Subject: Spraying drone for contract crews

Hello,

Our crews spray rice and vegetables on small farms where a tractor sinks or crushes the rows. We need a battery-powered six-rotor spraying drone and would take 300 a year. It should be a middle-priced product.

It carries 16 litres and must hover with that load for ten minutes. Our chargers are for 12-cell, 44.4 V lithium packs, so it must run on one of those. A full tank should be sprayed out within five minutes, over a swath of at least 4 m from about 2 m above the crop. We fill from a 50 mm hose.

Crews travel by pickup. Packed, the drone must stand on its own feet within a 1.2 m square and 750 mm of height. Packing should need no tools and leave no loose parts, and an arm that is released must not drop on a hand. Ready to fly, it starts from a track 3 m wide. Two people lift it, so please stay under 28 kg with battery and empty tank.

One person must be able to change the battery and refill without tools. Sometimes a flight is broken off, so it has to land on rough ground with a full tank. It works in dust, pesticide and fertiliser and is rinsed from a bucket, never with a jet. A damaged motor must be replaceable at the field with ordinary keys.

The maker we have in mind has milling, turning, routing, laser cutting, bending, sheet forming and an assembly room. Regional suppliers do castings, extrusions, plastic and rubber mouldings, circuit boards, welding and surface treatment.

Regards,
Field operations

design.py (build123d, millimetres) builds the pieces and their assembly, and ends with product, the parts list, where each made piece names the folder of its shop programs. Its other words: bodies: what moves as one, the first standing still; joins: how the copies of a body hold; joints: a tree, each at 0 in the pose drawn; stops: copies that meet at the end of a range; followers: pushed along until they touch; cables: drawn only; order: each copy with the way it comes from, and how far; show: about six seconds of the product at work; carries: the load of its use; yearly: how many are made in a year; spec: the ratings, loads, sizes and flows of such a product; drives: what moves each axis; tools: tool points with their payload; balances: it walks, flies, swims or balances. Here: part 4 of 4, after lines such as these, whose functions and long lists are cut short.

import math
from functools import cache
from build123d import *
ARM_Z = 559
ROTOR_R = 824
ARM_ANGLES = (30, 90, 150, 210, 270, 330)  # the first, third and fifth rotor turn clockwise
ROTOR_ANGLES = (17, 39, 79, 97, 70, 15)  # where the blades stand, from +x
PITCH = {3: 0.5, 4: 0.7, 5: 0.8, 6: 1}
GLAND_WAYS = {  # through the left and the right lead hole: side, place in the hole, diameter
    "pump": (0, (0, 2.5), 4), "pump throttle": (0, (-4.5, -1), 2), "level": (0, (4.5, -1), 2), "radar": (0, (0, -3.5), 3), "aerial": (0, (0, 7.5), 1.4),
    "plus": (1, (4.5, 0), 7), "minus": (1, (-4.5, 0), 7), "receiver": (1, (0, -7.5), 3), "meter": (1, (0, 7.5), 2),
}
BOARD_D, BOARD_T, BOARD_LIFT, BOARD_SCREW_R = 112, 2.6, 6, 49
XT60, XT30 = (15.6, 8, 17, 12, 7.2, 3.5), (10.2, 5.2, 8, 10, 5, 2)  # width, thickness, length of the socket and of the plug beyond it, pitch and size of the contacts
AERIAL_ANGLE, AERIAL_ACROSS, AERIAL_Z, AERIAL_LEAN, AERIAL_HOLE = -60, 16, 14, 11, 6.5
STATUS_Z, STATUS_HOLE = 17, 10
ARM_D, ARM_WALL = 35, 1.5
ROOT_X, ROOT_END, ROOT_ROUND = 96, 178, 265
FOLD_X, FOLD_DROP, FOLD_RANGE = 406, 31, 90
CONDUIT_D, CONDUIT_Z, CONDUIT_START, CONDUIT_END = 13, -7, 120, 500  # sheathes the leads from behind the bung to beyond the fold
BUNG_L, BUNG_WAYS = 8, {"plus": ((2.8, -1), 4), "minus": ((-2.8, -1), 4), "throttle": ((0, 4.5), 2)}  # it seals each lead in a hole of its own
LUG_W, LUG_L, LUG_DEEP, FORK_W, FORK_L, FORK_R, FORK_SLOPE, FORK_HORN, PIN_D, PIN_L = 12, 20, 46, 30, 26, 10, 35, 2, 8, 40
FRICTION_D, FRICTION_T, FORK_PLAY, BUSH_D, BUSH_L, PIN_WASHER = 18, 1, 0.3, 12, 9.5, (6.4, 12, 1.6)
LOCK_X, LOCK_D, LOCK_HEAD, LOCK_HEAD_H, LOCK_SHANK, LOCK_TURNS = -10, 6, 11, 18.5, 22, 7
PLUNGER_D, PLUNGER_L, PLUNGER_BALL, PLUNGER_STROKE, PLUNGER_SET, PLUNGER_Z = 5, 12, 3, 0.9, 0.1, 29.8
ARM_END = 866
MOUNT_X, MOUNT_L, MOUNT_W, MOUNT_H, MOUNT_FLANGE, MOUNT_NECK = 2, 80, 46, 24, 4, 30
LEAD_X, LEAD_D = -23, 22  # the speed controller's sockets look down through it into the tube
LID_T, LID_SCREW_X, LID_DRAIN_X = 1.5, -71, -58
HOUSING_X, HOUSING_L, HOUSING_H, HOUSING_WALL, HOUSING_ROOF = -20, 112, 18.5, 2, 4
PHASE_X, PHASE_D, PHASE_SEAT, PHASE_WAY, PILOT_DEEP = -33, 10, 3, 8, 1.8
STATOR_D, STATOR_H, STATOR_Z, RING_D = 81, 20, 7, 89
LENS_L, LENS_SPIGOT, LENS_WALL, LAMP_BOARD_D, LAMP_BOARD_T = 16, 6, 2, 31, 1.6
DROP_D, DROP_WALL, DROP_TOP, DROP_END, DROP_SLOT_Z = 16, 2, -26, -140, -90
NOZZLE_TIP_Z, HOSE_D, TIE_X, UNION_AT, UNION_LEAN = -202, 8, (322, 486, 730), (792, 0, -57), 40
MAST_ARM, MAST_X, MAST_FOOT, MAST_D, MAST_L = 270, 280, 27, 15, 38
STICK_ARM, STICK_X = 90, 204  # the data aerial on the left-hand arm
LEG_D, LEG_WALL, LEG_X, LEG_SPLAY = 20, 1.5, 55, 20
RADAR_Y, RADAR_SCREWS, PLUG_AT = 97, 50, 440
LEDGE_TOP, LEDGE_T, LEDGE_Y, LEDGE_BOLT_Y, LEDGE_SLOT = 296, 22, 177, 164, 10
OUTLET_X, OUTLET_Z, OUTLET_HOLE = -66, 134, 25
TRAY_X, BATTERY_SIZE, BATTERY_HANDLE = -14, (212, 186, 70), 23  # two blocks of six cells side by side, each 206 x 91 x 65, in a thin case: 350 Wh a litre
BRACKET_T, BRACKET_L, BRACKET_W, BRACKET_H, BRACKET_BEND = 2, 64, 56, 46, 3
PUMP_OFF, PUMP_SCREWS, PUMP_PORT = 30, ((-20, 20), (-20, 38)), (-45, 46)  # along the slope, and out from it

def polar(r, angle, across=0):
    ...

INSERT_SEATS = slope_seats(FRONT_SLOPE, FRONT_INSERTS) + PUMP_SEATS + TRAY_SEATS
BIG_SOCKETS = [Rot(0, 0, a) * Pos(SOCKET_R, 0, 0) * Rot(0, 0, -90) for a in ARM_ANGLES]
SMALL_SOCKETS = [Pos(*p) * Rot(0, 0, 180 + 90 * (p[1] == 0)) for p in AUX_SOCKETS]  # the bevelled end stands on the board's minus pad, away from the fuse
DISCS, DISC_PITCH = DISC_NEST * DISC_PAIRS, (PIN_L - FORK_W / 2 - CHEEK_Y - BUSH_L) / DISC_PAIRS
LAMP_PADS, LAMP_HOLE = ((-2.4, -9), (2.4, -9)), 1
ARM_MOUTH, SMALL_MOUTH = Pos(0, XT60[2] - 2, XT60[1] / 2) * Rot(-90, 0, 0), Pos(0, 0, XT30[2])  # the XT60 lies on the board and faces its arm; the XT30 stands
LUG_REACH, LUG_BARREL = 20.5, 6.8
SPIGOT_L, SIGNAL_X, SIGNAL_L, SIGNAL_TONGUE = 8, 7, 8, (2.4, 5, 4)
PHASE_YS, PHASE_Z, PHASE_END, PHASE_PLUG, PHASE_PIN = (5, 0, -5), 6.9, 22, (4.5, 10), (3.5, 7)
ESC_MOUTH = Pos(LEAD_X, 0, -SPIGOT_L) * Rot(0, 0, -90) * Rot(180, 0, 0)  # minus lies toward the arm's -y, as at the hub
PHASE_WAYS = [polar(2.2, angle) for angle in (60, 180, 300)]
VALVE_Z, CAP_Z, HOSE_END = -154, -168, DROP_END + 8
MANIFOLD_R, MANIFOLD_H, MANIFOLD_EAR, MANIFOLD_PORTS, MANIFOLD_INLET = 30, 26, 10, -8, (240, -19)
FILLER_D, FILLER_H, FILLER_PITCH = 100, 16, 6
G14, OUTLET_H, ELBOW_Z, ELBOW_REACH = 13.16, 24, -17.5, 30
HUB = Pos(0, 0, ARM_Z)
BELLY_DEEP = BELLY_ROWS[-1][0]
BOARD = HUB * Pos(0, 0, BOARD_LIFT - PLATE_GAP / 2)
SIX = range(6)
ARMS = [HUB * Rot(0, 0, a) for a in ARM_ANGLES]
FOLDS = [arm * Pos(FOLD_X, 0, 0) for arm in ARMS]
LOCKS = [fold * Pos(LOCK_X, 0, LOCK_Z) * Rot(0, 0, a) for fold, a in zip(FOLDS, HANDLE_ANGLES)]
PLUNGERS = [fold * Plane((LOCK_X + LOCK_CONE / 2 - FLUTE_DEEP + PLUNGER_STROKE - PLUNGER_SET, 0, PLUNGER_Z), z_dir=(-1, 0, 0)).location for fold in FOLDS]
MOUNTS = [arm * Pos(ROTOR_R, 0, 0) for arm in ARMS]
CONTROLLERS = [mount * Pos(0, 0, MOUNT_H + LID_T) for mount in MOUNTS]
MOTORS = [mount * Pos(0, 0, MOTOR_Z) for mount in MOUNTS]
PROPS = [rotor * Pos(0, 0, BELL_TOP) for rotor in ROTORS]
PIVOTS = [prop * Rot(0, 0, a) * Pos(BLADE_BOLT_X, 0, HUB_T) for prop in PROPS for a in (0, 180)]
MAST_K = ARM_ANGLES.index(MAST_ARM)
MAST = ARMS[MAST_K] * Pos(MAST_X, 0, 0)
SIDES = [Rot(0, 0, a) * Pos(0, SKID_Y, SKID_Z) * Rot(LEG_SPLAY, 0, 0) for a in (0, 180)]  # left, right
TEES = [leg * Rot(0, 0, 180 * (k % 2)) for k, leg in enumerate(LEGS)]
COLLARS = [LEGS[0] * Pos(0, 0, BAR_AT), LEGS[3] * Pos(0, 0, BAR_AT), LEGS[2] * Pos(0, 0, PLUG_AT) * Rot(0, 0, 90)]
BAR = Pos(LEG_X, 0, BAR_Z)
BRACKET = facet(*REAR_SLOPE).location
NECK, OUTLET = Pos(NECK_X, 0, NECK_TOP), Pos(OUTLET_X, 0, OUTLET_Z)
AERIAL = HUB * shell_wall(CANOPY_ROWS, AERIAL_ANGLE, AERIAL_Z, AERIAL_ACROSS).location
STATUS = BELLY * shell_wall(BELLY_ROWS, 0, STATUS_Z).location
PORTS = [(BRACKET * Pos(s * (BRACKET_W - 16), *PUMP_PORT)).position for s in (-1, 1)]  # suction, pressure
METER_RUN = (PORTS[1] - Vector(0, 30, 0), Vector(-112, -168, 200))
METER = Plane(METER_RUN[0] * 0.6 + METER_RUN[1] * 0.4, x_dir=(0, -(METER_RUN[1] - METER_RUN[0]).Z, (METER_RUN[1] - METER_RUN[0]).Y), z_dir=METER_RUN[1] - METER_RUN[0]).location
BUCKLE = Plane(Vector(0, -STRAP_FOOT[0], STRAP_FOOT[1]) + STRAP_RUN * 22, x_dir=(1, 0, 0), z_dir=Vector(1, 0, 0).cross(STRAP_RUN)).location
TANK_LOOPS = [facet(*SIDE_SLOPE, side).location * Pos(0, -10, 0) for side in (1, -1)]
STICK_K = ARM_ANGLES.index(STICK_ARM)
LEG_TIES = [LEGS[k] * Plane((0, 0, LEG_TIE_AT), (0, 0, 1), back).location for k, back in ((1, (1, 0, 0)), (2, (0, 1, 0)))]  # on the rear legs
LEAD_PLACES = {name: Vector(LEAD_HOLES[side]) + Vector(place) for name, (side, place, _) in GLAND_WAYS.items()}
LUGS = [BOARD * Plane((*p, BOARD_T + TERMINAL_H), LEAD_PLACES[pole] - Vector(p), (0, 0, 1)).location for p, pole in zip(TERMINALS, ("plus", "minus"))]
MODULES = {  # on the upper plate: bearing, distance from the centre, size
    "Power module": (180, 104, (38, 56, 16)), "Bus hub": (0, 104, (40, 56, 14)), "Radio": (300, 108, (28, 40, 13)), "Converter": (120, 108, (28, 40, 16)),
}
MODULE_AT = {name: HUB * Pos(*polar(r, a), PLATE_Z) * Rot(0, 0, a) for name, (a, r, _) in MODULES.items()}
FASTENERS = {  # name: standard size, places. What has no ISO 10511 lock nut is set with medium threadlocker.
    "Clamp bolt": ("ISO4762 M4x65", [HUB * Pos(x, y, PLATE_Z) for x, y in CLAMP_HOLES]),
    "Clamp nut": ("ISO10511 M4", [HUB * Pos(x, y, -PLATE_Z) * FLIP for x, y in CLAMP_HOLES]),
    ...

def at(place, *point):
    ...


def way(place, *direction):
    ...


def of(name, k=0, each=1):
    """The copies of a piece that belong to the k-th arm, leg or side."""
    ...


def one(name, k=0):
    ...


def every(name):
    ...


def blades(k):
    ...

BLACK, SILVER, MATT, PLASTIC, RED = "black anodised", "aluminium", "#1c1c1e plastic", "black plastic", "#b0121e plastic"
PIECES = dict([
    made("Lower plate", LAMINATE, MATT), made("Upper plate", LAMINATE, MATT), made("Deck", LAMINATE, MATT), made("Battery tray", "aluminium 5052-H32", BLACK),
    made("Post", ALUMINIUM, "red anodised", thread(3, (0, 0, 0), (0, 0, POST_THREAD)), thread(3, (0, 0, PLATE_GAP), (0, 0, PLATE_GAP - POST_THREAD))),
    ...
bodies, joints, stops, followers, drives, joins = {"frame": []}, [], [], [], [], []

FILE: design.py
for k in SIX:
    n, arm = k + 1, ARMS[k]
    outer, rotor, lock, detent = f"outer arm {n}", f"rotor {n}", f"lock {n}", f"detent {n}"
    bodies[outer] = [
        *(one(p, k) for p in ("Outer knuckle", "Hinge pin", "Hinge washer", "Hinge nut", "Outer arm", "Saddle", "Clamp cap", "Housing lid", "Housing", "Lid screw", "Speed controller", "Motor base", "Stator",
                              "Lamp lens", "Lamp board", "Drop flange", "Drop tube", "Drop set screw", "Nozzle body", "Nozzle tip", "Nozzle cap", "Hose union", "Phase grommet",
                              "Hinge bush", "Plunger", "Controller plug", "Bearing spring")),
        *of("Friction washer", k, 2), *of("Disc spring", k, DISCS), *of("Signal plug", k, 2), *of("Phase plug", k, 3),
        *of("Knuckle bolt", k, 4)[2:], *of("Mount bolt", k, 4), *of("Motor screw", k, 4), *of("Drop screw", k, 2), *of("Bearing outer ring", k, 2), *of("Cable tie", k, 3)[1:], one("Blade strap", k),
    ]
    bodies[rotor] = [*(one(p, k) for p in ("Bell cap", "Magnet ring", "Rotor shaft", "Circlip", "Propeller hub", "Propeller plate")),
                     *of("Bearing inner ring", k, 2), *of("Propeller screw", k, 4), *of("Blade washer", k, 4),
                     *(copy for p in ("Blade screw", "Blade nut", "Blade sleeve", "Blade shim", "Blade spring") for copy in of(p, k, 2))]
    bodies[lock], bodies[detent] = [one("Lock screw", k), one("Lock handle", k), one("Lock clip", k)], [one("Plunger ball", k)]
    joints += [
        {"name": lock, "type": "screw", "on": "frame", "moves": lock, "at": at(LOCKS[k], 0, 0, 0), "axis": [0, 0, 1], "pitch": PITCH[LOCK_D], "range": [0, 360 * LOCK_TURNS]},
        {"name": f"fold {n}", "type": "hinge", "on": "frame", "moves": outer, "at": at(FOLDS[k], 0, 0, -FOLD_DROP), "axis": way(arm, 0, 1, 0), "range": [0, FOLD_RANGE],
         "after": {lock: 360 * LOCK_TURNS, rotor: ARM_ANGLES[k] + 90 - ROTOR_ANGLES[k]}, "holds_by": [one("Lock screw", k), one("Outer knuckle", k)]},
        {"name": detent, "type": "slide", "on": outer, "moves": detent, "at": at(PLUNGERS[k], 0, 0, 0), "axis": way(arm, 1, 0, 0), "range": [-PLUNGER_SET, PLUNGER_STROKE - PLUNGER_SET]},
        {"name": rotor, "type": "hinge", "on": outer, "moves": rotor, "at": at(MOTORS[k], 0, 0, 0), "axis": [0, 0, 1]},
    ]
    stops += [{"joint": f"fold {n}", "at": end, "between": [one("Outer knuckle", k), one("Inner knuckle", k)]} for end in (0, FOLD_RANGE)]
    stops.append({"joint": lock, "at": 360 * LOCK_TURNS, "between": [one("Lock clip", k), one("Lock insert", k)]})
    followers.append({"joint": detent, "between": [one("Plunger ball", k), one("Lock screw", k)], "toward": -1})
    drives.append({"joint": rotor, "by": [one("Stator", k), one("Magnet ring", k)], "rated": 2.8, "peak": 5, "speed": 3900 * 6})
    for i, copy in enumerate(blades(k)):
        name = f"blade {n}{'ab'[i]}"
        bodies[name] = [copy]
        joints.append({"name": name, "type": "hinge", "on": rotor, "moves": name, "at": at(PIVOTS[2 * k + i], 0, 0, 0), "axis": [0, 0, 1], "range": [-90, 90],
                       "holds_by": [of("Blade washer", 2 * k + i, 2)[1], copy]})
        stops += [{"joint": name, "at": end, "between": [copy, one("Propeller hub", k)]} for end in (-90, 90)]
    joins += [[one(a, k), one(b, k), how] for a, b, how in (
        ("Inner arm", "Inner knuckle", "glue"), ("Outer arm", "Outer knuckle", "glue"), ("Lock handle", "Lock screw", "glue"), ("Root clamp", "Inner arm", "clamp"),
        ("Circlip", "Rotor shaft", "snap"), ("Stator", "Motor base", "glue"), ("Magnet ring", "Bell cap", "glue"), ("Rotor shaft", "Bell cap", "press"),
        ("Blade strap", "Outer arm", "tie"), ("Lamp lens", "Outer arm", "glue"), ("Lamp board", "Lamp lens", "glue"), ("Arm bung", "Inner arm", "press"), ("Phase grommet", "Housing", "press"), ("Lock clip", "Lock screw", "snap"),
        ("Speed controller", "Housing lid", "glue"),  # on heat-conducting tape
        ("Nozzle body", "Drop tube", "press"),  # squeezed on by the nozzle's own clamp screw
        ("Root seal", "Inner arm", "press"),  # stretched over the arm
        ("Controller plug", "Speed controller", "press"), ("Arm plug", "Arm socket", "press"))]  # like all plugs, held by its sprung contacts and pulled by hand
    joins += [[plug, one("Speed controller", k), "press"] for plug in of("Signal plug", k, 2) + of("Phase plug", k, 3)]
    joins += [[dowel, one("Root clamp", k), "press"] for dowel in of("Dowel", k, 2)] + [[one("Seam seal", k), "Lower shell-1", "glue"]]
    # The mount bolts squeeze saddle and clamp cap on the outer arm; that clamp has no join of its own
    joins += [[one("Root clamp", k + 6), one("Inner arm", k), "clamp"], [one("Arm socket", k), "Power board-1", "solder"]]
    joins += [[one("Bearing outer ring", 2 * k), one("Motor base", k), "press"]] + [[ring, one("Rotor shaft", k), "press"] for ring in of("Bearing inner ring", k, 2)]
    joins += [[tie, one("Outer arm" if i else "Inner arm", k), "tie"] for i, tie in enumerate(of("Cable tie", k, 3))]

bodies["pump"], bodies["cap"] = ["Pump rotor-1"], ["Filler cap-1"]
joints += [
    {"name": "pump", "type": "hinge", "on": "frame", "moves": "pump", "at": at(BRACKET, 0, 0, PUMP_OFF), "axis": way(BRACKET, 0, 1, 0)},
    {"name": "cap", "type": "screw", "on": "frame", "moves": "cap", "at": at(NECK, 0, 0, 0), "axis": [0, 0, 1], "pitch": FILLER_PITCH, "range": [0, 780], "comes_out": True},
]
drives.append({"joint": "pump", "by": ["Pump-1", "Pump rotor-1"], "rated": 0.15, "peak": 0.3, "speed": 3000 * 6})
joins += [
    *([s, "Power board-1", "solder"] for s in of("Small socket", 0, 4)), *([one("Small plug", k), one("Small socket", k), "press"] for k in range(3)),
    *([one(m), "Upper plate-1", "glue"] for m in MODULES), ["Satellite receiver-1", "Mast-1", "glue"],  # on double-sided tape
    *([t, "Power board-1", "press"] for t in of("Terminal", 0, 2)), ["Left gland-1", "Lower plate-1", "press"], ["Right gland-1", "Lower plate-1", "press"],
    ["Plate seal-1", "Lower plate-1", "glue"], *([g, "Battery tray-1", "glue"] for g in of("Battery grip", 0, 2)),
    ["Damping pad-1", "Deck-1", "glue"], ["Flight controller-1", "Damping pad-1", "glue"],
    *([g, "Lower shell-1", "snap"] for g in of("Grommet", 0, 2)), ["Status lamp-1", "Lower shell-1", "glue"], ["Mast clamp-1", one("Inner arm", MAST_K), "clamp"],
    *([one(p, k), one("Skid", k // 2), "press"] for p in ("Sleeve", "Skid plug") for k in range(4)), *([one("Leg tie", k), one("Leg", k + 1), "tie"] for k in (0, 1)),
    *([one("Collar", k), one("Leg", leg), "clamp"] for k, leg in enumerate((0, 3, 2))), ["Main plug-1", "Main socket-1", "press"],
    *([i, "Tank-1", "press"] for i in of("Tank insert", 0, len(INSERT_SEATS))), ["Filler ring-1", "Tank-1", "weld"], ["Outlet neck-1", "Tank-1", "weld"], ["Strainer-1", "Filler ring-1", "rests"],
    *(["Battery strap-1", p, "tie"] for p in of("Hanger", 0, 2)), *([p, "Tank-1", "weld"] for p in of("Tank loop", 0, 2)), ["Data aerial-1", one("Inner arm", STICK_K), "glue"],
]  # The flow meter and the hose unions grip their hoses and hang in them; a hose is no piece, so they have no join

UP, DOWN = [0, 0, 1], [0, 0, -1]


def put(names, origin=None, travel=80):
    return {"put": [names] if isinstance(names, str) else list(names), **({"from": origin, "travel": travel} if origin else {})}


def group(name, *steps):
    return {"group": name, "steps": list(steps)}


def drive_in(name, names=None, travel=70):
    """Each fastener along its own axis; those that come from one side go in together."""
    ways = {}
    for copy in names or every(name):
        ways.setdefault(tuple(way(FASTENERS[name][1][int(copy.rpartition("-")[2]) - 1], 0, 0, 1)), []).append(copy)
    return [put(names, list(w), travel) for w, names in ways.items()]


def plug_in(names, origin):
    """Down in front of the socket, and then into it."""
    return {"put": list(names), "path": [[round(8 * v, 3) for v in origin], [0, 0, 60]]}


def arm_steps(k):
    n, out, back, left, right = k + 1, *(way(ARMS[k], *w) for w in ((1, 0, 0), (-1, 0, 0), (0, 1, 0), (0, -1, 0)))
    rings = list(zip(of("Bearing outer ring", k, 2), of("Bearing inner ring", k, 2)))
    screws, washers = of("Knuckle bolt", k, 4), of("Blade washer", k, 4)
    return [
        group(f"bell {n}", put(one("Bell cap", k)), put(one("Rotor shaft", k), UP), put(one("Magnet ring", k), DOWN), put(rings[1], DOWN)),
        group(f"housing {n}", put(one("Housing", k)), put(one("Phase grommet", k), UP)),
        group(f"lid {n}", put(one("Housing lid", k)), put(one("Speed controller", k), UP), plug_in(of("Phase plug", k, 3), back)),
        group(f"motor {n}", put(one("Motor base", k)), put(one("Stator", k), UP), put(one("Bearing spring", k), UP), put(f"@bell {n}", UP), put(rings[0], DOWN),
              put(one("Circlip", k), DOWN, 20), put(f"@housing {n}", DOWN), put(of("Motor screw", k, 4), DOWN),
              put(f"@lid {n}", DOWN), put(one("Lid screw", k), DOWN)),
        group(f"lamp {n}", put(one("Lamp lens", k)), put(one("Lamp board", k), back)),
        group(f"tube {n}", put(one("Outer arm", k)), put(one("Outer knuckle", k), back), *drive_in("Knuckle bolt", screws[2:]),
              put([one("Plunger", k), one("Plunger ball", k)], out), put(f"@lamp {n}", out)),
        # The leads' loops are drawn out of the tube and through the saddle, and plugged in with the motor held a hand's breadth over it
        group(f"drive {n}", put(f"@motor {n}"), put([one("Controller plug", k), *of("Signal plug", k, 2)], DOWN)),
        group(f"outer arm {n}", put(f"@tube {n}"), put(one("Saddle", k), UP), put(one("Clamp cap", k), DOWN), put(f"@drive {n}", UP), put(of("Mount bolt", k, 4), DOWN),
              put(one("Drop flange", k), DOWN), put(of("Drop screw", k, 2), DOWN), put(one("Drop tube", k), DOWN), *drive_in("Drop set screw", of("Drop set screw", k)),
              put([one(p, k) for p in ("Nozzle body", "Nozzle tip", "Nozzle cap")], DOWN)),
        group(f"lock {n}", put(one("Lock screw", k)), put(one("Lock handle", k), way(LOCKS[k], 1, 0, 0))),
        group(f"pin {n}", put(one("Hinge pin", k)), *(put(disc, right) for disc in of("Disc spring", k, DISCS)[::-1]), put(one("Hinge bush", k), right)),
        group(f"arm {n}", put(one("Inner arm", k)), put(one("Root seal", k), out, 260),
              put(one("Root clamp", k), DOWN), put(one("Root clamp", k + 6), UP), put(one("Pinch screw", k), DOWN), put(one("Pinch screw", k + 6), UP), put(of("Dowel", k, 2), DOWN),
              *([put("Data aerial-1", UP)] if k == STICK_K else []),
              *([put("Mast clamp-1", out, 140), put("Mast screw-1", UP), put("Mast-1", UP), put("Satellite receiver-1", UP)] if k == MAST_K else []),
              put(one("Inner knuckle", k), out), *drive_in("Knuckle bolt", screws[:2]), put(one("Lock insert", k), UP),
              put(f"@outer arm {n}", out), put(of("Friction washer", k, 2), DOWN), put(f"@pin {n}", left),
              put(one("Hinge washer", k), right), *drive_in("Hinge nut", of("Hinge nut", k)),
              put(f"@lock {n}", UP), put(one("Lock clip", k), back, FOLD_X - ROOT_X),  # on an applicator through the tube; in service it is reached with the arm folded
              put(one("Arm bung", k), back)),
        group(f"propeller {n}", put(one("Propeller hub", k)), put(of("Blade screw", k, 2), DOWN),
              *(put(pair, UP) for pair in (of("Blade sleeve", k, 2), washers[::2], blades(k), washers[1::2], of("Blade shim", k, 2), of("Blade spring", k, 2))),
              put(one("Propeller plate", k), UP), put(of("Blade nut", k, 2), UP)),
    ]


def gear_steps(side):
    down, legs = way(SIDES[side], 0, 0, -1), range(2 * side, 2 * side + 2)
    ends = [way(TEES[k], 1, 0, 0) for k in legs]
    return [
        put(of("Leg", side, 2), down), *drive_in("Leg bolt", of("Leg bolt", side, 2)), *drive_in("Leg nut", of("Leg nut", side, 2), 20),
        *([put("Collar-3", down, 460)] if side else []), put(one("Hanger", side), down, 330), *drive_in("Hanger screw", of("Hanger screw", side, 2)), put(one("Collar", side), down, 160),
        *drive_in("Collar screw", of("Collar screw", 0, 3)[1:] if side else ["Collar screw-1"], 25),
        group(f"skid {side + 1}", put(one("Skid", side)), *(put(one(p, k), end, 200) for p in ("Tee", "Sleeve", "Skid plug") for k, end in zip(legs, ends))),
        put(f"@skid {side + 1}", down), *drive_in("Tee bolt", of("Tee bolt", side, 4)), *drive_in("Tee nut", of("Tee nut", side, 4)),
    ]


order = [
    put("Lower plate-1"), {"put": ["Plate seal-1"], "in_place": "wound"},
    *(step for k, screw in enumerate(every("Lower post screw") + of("Shell spacer", 0, 6)) for step in (put(one("Post", k), UP), put(screw, DOWN))),
    group("power board", put("Power board-1"), put(of("Arm socket", 0, 6) + of("Small socket", 0, 4) + of("Terminal", 0, 2), UP)),
    put(of("Board standoff", 0, 3), UP), *drive_in("Board nut"), put("@power board", UP), *drive_in("Board screw"),
    put(of("Leg socket", 0, 4), DOWN), *drive_in("Socket screw"),
    *(step for k in SIX for step in [*arm_steps(k), put(f"@arm {k + 1}", UP, 260), put(one("Foot screw", k), DOWN), plug_in(of("Arm plug", k), way(ARMS[k], 1, 0, 0))]),
    put(of("Small plug", 0, 3) + of("Cable lug", 0, 2), UP), *drive_in("Terminal screw"), put(["Left gland-1", "Right gland-1"], UP),
    put("Upper plate-1", UP), *drive_in("Clamp bolt"), *drive_in("Clamp nut"), *drive_in("Upper post screw"), put(of("Shell spacer", 1, 6), DOWN),
    group("lower shell", put("Lower shell-1"), put(of("Grommet", 0, 2), DOWN), put("Status lamp-1", way(STATUS, 0, 0, 1)), put("Manifold-1", DOWN), *drive_in("Manifold screw"),
          put(of("Seam seal", 0, 6), UP)),
    put("@lower shell", DOWN), *drive_in("Shell screw"),
    *gear_steps(0), *gear_steps(1),
    group("tank", put("Tank-1"), *(put(of("Tank insert", k, 4), way(INSERT_SEATS[4 * k], 0, 0, 1)) for k in range(3)), *(put(one("Tank loop", k), way(TANK_LOOPS[k], 0, 0, 1), 20) for k in (0, 1)),
          put("Filler ring-1", UP), put("Outlet neck-1", DOWN), put("Outlet seal-1", DOWN), put("Outlet-1", DOWN), put("Outlet elbow-1", DOWN),
          put("Battery tray-1", UP), *drive_in("Tray screw"), put(of("Battery grip", 0, 2), UP), put("Pump bracket-1", way(BRACKET, 0, 0, 1)), *drive_in("Bracket screw"),
          put(["Pump-1", "Pump rotor-1"], way(BRACKET, 0, 0, 1)), *drive_in("Pump screw"), put("Strainer-1", UP), put("Filler cap-1", UP)),
    put("@tank", DOWN, 430), *(put(of(p, 0, 4), DOWN, 30) for p in ("Tank spacer", "Tank pad", "Tank washer")), *drive_in("Tank bolt", travel=45),
    group("cross bar", put("Cross bar-1"), put("Radar-1", DOWN), *drive_in("Radar screw")),
    put("@cross bar", DOWN, 150), put("Main socket-1", [-1, 0, 0]), *drive_in("Collar bolt", travel=35), *drive_in("Collar nut", travel=15),
    put("Flow meter-1", [-1, 0, 0], 150), put(of("Hose union", 0, 6), DOWN, 160), {"put": of("Cable tie", 0, 18) + of("Leg tie", 0, 2) + of("Blade strap", 0, 6), "in_place": "tied"},
    put("Deck-1", UP), put(of("Canopy standoff", 0, 4), UP), put("Damping pad-1", UP), put(["Flight controller-1", *(one(m) for m in MODULES)], UP),
    group("canopy", put("Canopy-1"), put("Aerial socket-1", way(AERIAL, 0, 0, -1), 20), put("Aerial-1", way(AERIAL, 0, 0, 1), 20)),
    put("@canopy", UP), put(of("Canopy washer", 0, 4), UP), *drive_in("Canopy screw"),
    *(put(f"@propeller {k + 1}", UP) for k in SIX), *drive_in("Propeller screw"),
    {"put": ["Battery-1"], "path": [[0, 0, 10.5], [-340, 0, 0]]}, put("Strap buckle-1", way(BUCKLE, 0, 0, 1), 40), {"put": ["Battery strap-1"], "in_place": "threaded"}, put("Main plug-1", [-1, 0, 0]),
]

RED_LEAD, BLACK_LEAD, HOSE = "red rubber", "black rubber", "#d9dcd8 plastic"


def cable(d, corners, finish=BLACK_LEAD, arm=None):
    """Straight runs from corner to corner, with bends of a little over three diameters; on an arm, what lies beyond the fold moves with it."""
    corners, radius, stations = [Vector(*c) for c in corners], 3.15 * d, []
    runs = [(b - a).normalized() for a, b in zip(corners, corners[1:])]
    for corner, before, after in zip(corners, [runs[0], *runs], [*runs, runs[-1]]):
        half = math.radians(before.get_angle(after)) / 2
        if half < 0.01:
            stations.append((corner, after))
            continue
        middle = corner + (after - before).normalized() * radius * (1 / math.cos(half) - 1)
        stations += [(corner - before * radius * math.tan(half), before), (middle, (before + after).normalized()), (corner + after * radius * math.tan(half), after)]
    folds = lambda point: arm is not None and math.hypot(point.X, point.Y) > FOLD_X
    return {"d": d, "finish": finish, "through": [[f"outer arm {arm + 1}" if folds(p) else "frame", [round(v, 2) for v in p], [round(v, 4) for v in w]] for p, w in stations]}


def on(place, *points):
    return [at(place, *p) for p in points]


def port(side, y, z=43):
    """Out of the front or the rear row of the flight controller's sockets, and down past the deck."""
    return on(HUB, (side * 32, y, z), (side * 47, y, z), (side * 47, y, 20.5))


def module_port(name, across, reach=9):
    length, _, high = MODULES[name][2]
    return on(MODULE_AT[name], (-length / 2 - reach, across, high / 2), (2 - length / 2, across, high / 2))


WAVES, WAVE_X, WAVE_PITCH, WAVE_RAMP = 7, 520, 28, 18
WAVES_END = WAVE_X + 2 * WAVE_RAMP + (WAVES - 1) * WAVE_PITCH
LOOPS, LOOP_PITCH, LOOP_Z = 2, 8, 13
ARM_LEADS = {"plus": (2.1, -1, 24), "minus": (-2.1, -1, 24), "throttle": (0, 2.8, 16)}  # place in the conduit, and height of the waves' corners


def through_arm(lead):
    """Through the bung and the conduit, and then side by side in waves that hold 75 mm of slack: folding takes 38, and it lets the motor be lifted off its plugs."""
    (bung, _), (y, z, high) = BUNG_WAYS[lead], ARM_LEADS[lead]
    waves = [(WAVE_X + WAVE_RAMP + WAVE_PITCH * i, 1.5 * y, high * (-1) ** i) for i in range(WAVES)]
    return [(ROOT_X - 9, *bung), (ROOT_X + BUNG_L + 3, *bung), (CONDUIT_START, y, z), (150, y, z), (200, y, z + CONDUIT_Z), (CONDUIT_END + 2, y, z + CONDUIT_Z),
            (WAVE_X, 1.5 * y, CONDUIT_Z), *waves]


def lamp_loops(x, y):
    """From under the lamp's plug, up and down in the tube."""
    turns = [(x + LOOP_PITCH * (i + step), y, LOOP_Z * (-1) ** (i + 1)) for i in range(2 * LOOPS) for step in (0, 1)]
    return [*turns, (turns[-1][0], y, LAMP_PADS[0][1])]


def grommet(name, low, high):
    """Upward through the lower shell's grommet and the lower plate's gland."""
    return on(HUB, *((*tuple(LEAD_PLACES[name])[:2], z) for z in (low, high)))


def tied(side, y=0, z=0):
    """Upward through the tie on a rear leg."""
    return on(LEG_TIES[side], *((x, y, z - (LEG_D + HOSE_D) / 2) for x in (-16, 16)))


def down_left(name, high=12):
    """From the left gland down behind the rear leg, through its tie, to under the tank's ledge."""
    dx, dy = (0.6 * v for v in GLAND_WAYS[name][1])
    return [*grommet(name, -72 + dy, high)[::-1], (-76 + dx, 104 + dy, 465), *tied(0, -dy, dx)[::-1], (-84 + dx, 182 + dy, 318), (-112 + dx, 176 + dy, 262)]


ESC_Z, HOSE_Z, LEAD_AT = MOUNT_H + LID_T, -(ARM_D + HOSE_D) / 2, ROTOR_R + LEAD_X
BESIDE_FORK = (-(FORK_W + HOSE_D + 1) / 2, -FOLD_DROP - (PIN_WASHER[1] + HOSE_D + 1) / 2)
SIGNAL_PORTS = ((1, 12), (1, 18), (-1, 12), (-1, -12), (-1, -18), (1, -12))
UNION_RUN = [(UNION_AT[0] + t, 0, UNION_AT[2] - t * math.tan(math.radians(90 - UNION_LEAN))) for t in ((UNION_AT[2] - HOSE_Z) / math.tan(math.radians(90 - UNION_LEAN)), ROTOR_R - UNION_AT[0])]

# Rails. A small unit's lead of two or more cores is drawn as one cable
#   44.4 V: battery (12S, 22 Ah), main plug, two 10 mm2 silicone leads, lugs bolted to the power board. 115 A in loaded hover, 330 A peak.
#     It has no fuse but the pack's protection, since a blown one would bring the aircraft down.
#   44.4 V to each speed controller: two 4 mm2 leads with an XT60 at each end. 19 A in hover, 55 A peak. With the throttle lead they lie in a corrugated
#     conduit, which is taped to them behind the arm's bung; its free end slides in the outer tube, and pushes the leads back as the arm opens.
#     At either plug the black lead is on the bevelled side.
#   44.4 V by three XT30 (a fourth is spare), each behind a 5 A fuse on the board: pump 1.4 A, converter 1 A, power module 0.5 A.
#   12 V, 3 A, fused: converter to bus hub, and from there to the radar.
#   5 V, 3 A, fused: power module to flight controller, and from its sockets to radio, satellite receiver, flow meter, level switch and status lamp.
#   12 V, 40 mA: each speed controller to its lamp board, by a lead of 160 mm that lies in loops in the tube's end.
# Drivers and inputs
#   Each motor: three phase leads of 60 mm, plugged into its own speed controller (80 A, sensorless), which takes its throttle pulse from the flight controller.
#   Pump: its own controller, with a throttle lead from the flight controller. Radar: CAN, by the bus hub.
#   Satellite receiver, flow meter, level switch, radio, status lamp: a lead each to the flight controller. The two aerials: coaxial leads to the radio.
# Stop: disarming by radio, or loss of the link after landing, sets all seven throttles to nought; pulling the main plug cuts every rail.
cables = []
for k, arm in enumerate(ARMS):
    plugs, ends = ESC_Z - SPIGOT_L, (BOARD * BIG_SOCKETS[k] * Pos(0, 0, BOARD_T) * ARM_MOUTH, CONTROLLERS[k] * ESC_MOUTH)
    for s, pole, colour in ((1, "plus", RED_LEAD), (-1, "minus", BLACK_LEAD)):
        y, pad = s * XT60[4] / 2, (s * LAMP_PADS[1][0], LAMP_PADS[1][1])
        cables.append(cable(4, [*on(ends[0], (-y, 0, XT60[3]), (-y, 0, XT60[3] + 5)), *on(arm, *through_arm(pole), (WAVES_END, y, -7.5), (LEAD_AT, y, -7.5)),
                                at(ends[1], -y, 0, XT60[3])], colour, k))
        cables.append(cable(1.2, on(arm, (LEAD_AT + SIGNAL_X, s * 1.2, plugs - SIGNAL_L), *lamp_loops(LEAD_AT + SIGNAL_X, s * 1.2), (850, *pad),
                                    (ARM_END - LENS_SPIGOT - LAMP_BOARD_T, *pad)), colour, k))
    cables.append(cable(2, [*port(*SIGNAL_PORTS[k]), *on(arm, (68, -9, 20.5), *through_arm("throttle"), (WAVES_END, 0, -7.5), (LEAD_AT - SIGNAL_X, 0, -7.5),
                                                         (LEAD_AT - SIGNAL_X, 0, plugs - SIGNAL_L))], "white rubber", k))
    cables.append(cable(CONDUIT_D, on(arm, (CONDUIT_START, 0, 0), (150, 0, 0), (200, 0, CONDUIT_Z), (CONDUIT_END, 0, CONDUIT_Z)), PLASTIC, k))
    for (x, y), socket in zip(PHASE_WAYS, PHASE_YS):
        cables.append(cable(3, on(CONTROLLERS[k], (PHASE_X + x, y, HOUSING_H + STATOR_Z - 3), (PHASE_X + x, y, PHASE_Z), (0, socket, PHASE_Z), (PHASE_END - PHASE_PLUG[1], socket, PHASE_Z)), arm=k))
    branch = MANIFOLD_PORTS - BELLY_DEEP
    cables.append(cable(HOSE_D, on(arm, (MANIFOLD_R - 12, 0, branch), (158, 0, branch), (215, 0, HOSE_Z - 4), (MAST_X + 12, 0, HOSE_Z - 4), (TIE_X[0] - 8, 0, HOSE_Z), (TIE_X[0] + 10, 0, HOSE_Z),
                                   (FOLD_X - 24, *BESIDE_FORK), (FOLD_X + 24, *BESIDE_FORK), (TIE_X[1] - 10, 0, HOSE_Z), *UNION_RUN, (ROTOR_R, 0, HOSE_END)), HOSE, k))

elbow = Vector(OUTLET_X, 0, OUTLET_Z - OUTLET_H + ELBOW_Z)
inlet = [(*polar(r, MANIFOLD_INLET[0]), ARM_Z - BELLY_DEEP + MANIFOLD_INLET[1]) for r in (62, MANIFOLD_R - 12)]
small_plug = lambda i: on(BOARD * SMALL_SOCKETS[i], (0, 0, BOARD_T + XT30[2] + XT30[3]), (0, 0, 34))

cables += [
    cable(12, [elbow + Vector(0, 18, 0), elbow + Vector(0, 82, 0), PORTS[0] + Vector(0, 42, 0), PORTS[0] - Vector(0, 12, 0)], HOSE),
    cable(HOSE_D, [PORTS[1] + Vector(0, 12, 0), *METER_RUN, (-100, -180, 290), *tied(1), (-62, -96, 478), *inlet], HOSE),
    *(cable(7, [(TRAY_X + 2.5 - BATTERY_SIZE[0] / 2, y, 424), (x, y, 424), *on(COLLARS[2], (-40, x + LEG_X, 0), (-11, x + LEG_X, 0))], colour)
      for x, y, colour in ((-142, -62, RED_LEAD), (-154, -50, BLACK_LEAD))),
    *(cable(7, [*on(COLLARS[2], (s * 5, -39, 16), (s * 5, -39, 46 + s * 4)), *grommet(pole, -82, at(lug, 0, 0, LUG_BARREL / 2)[2] - ARM_Z), at(lug, LUG_REACH, 0, LUG_BARREL / 2)], colour)
      for s, pole, lug, colour in zip((1, -1), ("plus", "minus"), LUGS, (RED_LEAD, BLACK_LEAD))),
    cable(3, [*small_plug(1), *on(HUB, (-52, 0, 16), (-52, 0, 36)), module_port("Power module", 0)[1]]),
    cable(3, [*module_port("Power module", -8)[::-1], *port(-1, 6)[1::-1]]),
    cable(3, [*small_plug(0), *on(HUB, (49, 23, 16), (49, 23, 38), (0, 76, 38)), *module_port("Converter", -10, 12)]),
    cable(3, [*module_port("Converter", -3, 12)[::-1], *on(HUB, (0, 52, 38), (58, 30, 38)), *module_port("Bus hub", 16)]),
    cable(2, [*module_port("Bus hub", 3)[::-1], *port(1, 3)[1::-1]]),
    cable(2, [*module_port("Radio", 10)[::-1], *on(HUB, (56, -30, 40), (52, -18, 43)), port(1, -18)[0]]),
    cable(2, [*port(1, -3), *on(HUB, (80, -10, -STATUS_Z)), *on(STATUS, (0, 0, -20), (0, 0, -5))]),
    cable(1.4, [*module_port("Radio", 6)[::-1], *on(HUB, (46, -27, 34.5), (46, -27, AERIAL_Z - 2)), *on(AERIAL, (0, 0, -40), (0, 0, -5))]),
    cable(1.4, [*on(ARMS[STICK_K], (STICK_X - 6, 0, 21.8), (STICK_X - 16, 0, 21.8), (STICK_X - 20, 20, 22), (STICK_X - 22, 24, -30), (160, 16, -54)), *grommet("aerial", -54, -10),
                *on(HUB, (-18, 40, 20), (45, -30, 20), (45, -30, 34.5)), *module_port("Radio", 2)]),
    cable(3, [*on(MAST, (-24, 0, 71), (-46, 0, 71), (-46, -24, 14), (-70, -24, -32), (-120, -16, -58)), *grommet("receiver", -58, 20), *port(-1, -6)[::-1]]),
    cable(4, [*small_plug(2), *down_left("pump", 16), (-140, 90, 150), *on(BRACKET, (-56, -46, 18), (2 - BRACKET_W / 2, -46, 18))]),
    cable(2, [*port(-1, 18), *down_left("pump throttle"), (-145, 90, 154), *on(BRACKET, (-56, -40, 18), (2 - BRACKET_W / 2, -40, 18))]),
    cable(2, [*port(-1, 15, 41), *down_left("level"), (-90, 130, 150), *on(OUTLET, (0, 50, -14), (0, 23, -14))]),
    cable(3, [*module_port("Bus hub", 8)[::-1], *on(HUB, (51, 8, 35), (51, 8, 12)), *down_left("radar"), (-84, 150, 160), *on(BAR, (-70, RADAR_Y, -16), (-32, RADAR_Y, -16))]),
    cable(2, [*on(METER, (13, 0, 0), (24, 0, 0), (14, 0, 70)), (-106, -183, 290), (-78, -156, 330), *tied(1, 4, 3.4), (-70, -96, 470), *grommet("meter", -72, 16), *port(-1, -15, 41)[::-1]]),
]

SPIN = [1 if k % 2 else -1 for k in SIX]
PARKED = {f"rotor {k + 1}": (ARM_ANGLES[k] + 90 - ROTOR_ANGLES[k]) for k in SIX}


def each(joint, value):
    return {joint.format(k + 1): value for k in SIX}


show = [
    {"light": True, "seconds": 0.3},
    {"move": {**{f"rotor {k + 1}": SPIN[k] * 2160 for k in SIX}, "pump": 2160}, "seconds": 3, "steady": True},
    {"move": {f"rotor {k + 1}": SPIN[k] * 2520 + PARKED[f"rotor {k + 1}"] for k in SIX}, "seconds": 0.9},
    {"move": {**each("blade {}a", 90), **each("blade {}b", -90), **each("lock {}", 360 * LOCK_TURNS)}, "seconds": 0.9},
    {"move": each("fold {}", FOLD_RANGE), "seconds": 1.2},
    {"move": each("fold {}", 0), "seconds": 1.2},
    {"move": {**each("blade {}a", 0), **each("blade {}b", 0), **each("lock {}", 0)}, "seconds": 0.7},
]

product = {
    "name": "Six-rotor crop spraying drone, 16 litres",
    "yearly": 300,
    "pieces": PIECES,
    "bodies": bodies,
    "joins": joins,
    "joints": joints,
    "stops": stops,
    "followers": followers,
    "drives": drives,
    "tools": [{"on": "Tank-1", "at": [0, 0, 270], "payload_kg": 16}],
    "balances": True,
    "carries": [{"on": ["Tank-1"], "newtons": 160}],
    "cables": cables,
    "order": order,
    "show": show,
    "spec": {
        "grams": 22000,
        "volts": 44.4, "watts": 5100, "run_hours": 0.17,
        "flows": [  # hoses join the tank's elbow to the pump, the flow meter, the manifold and the six nozzles
            {"of": "water", "bar": 0, "in": [0, 0, LEDGE_TOP], "out": at(OUTLET, 0, ELBOW_REACH - 2, ELBOW_Z - OUTLET_H), "bore": 8},
            {"of": "water", "bar": 3, "in": at(MOUNTS[0], 0, 0, DROP_END + 20), "out": at(MOUNTS[0], 0, 0, NOZZLE_TIP_Z + 7), "bore": 3},
        ],
        "loads": [{"on": one("Propeller hub", k), "newtons": 150, "way": UP, "at": at(PROPS[k], 0, 0, 0)} for k in (0, 1)],
    },
}
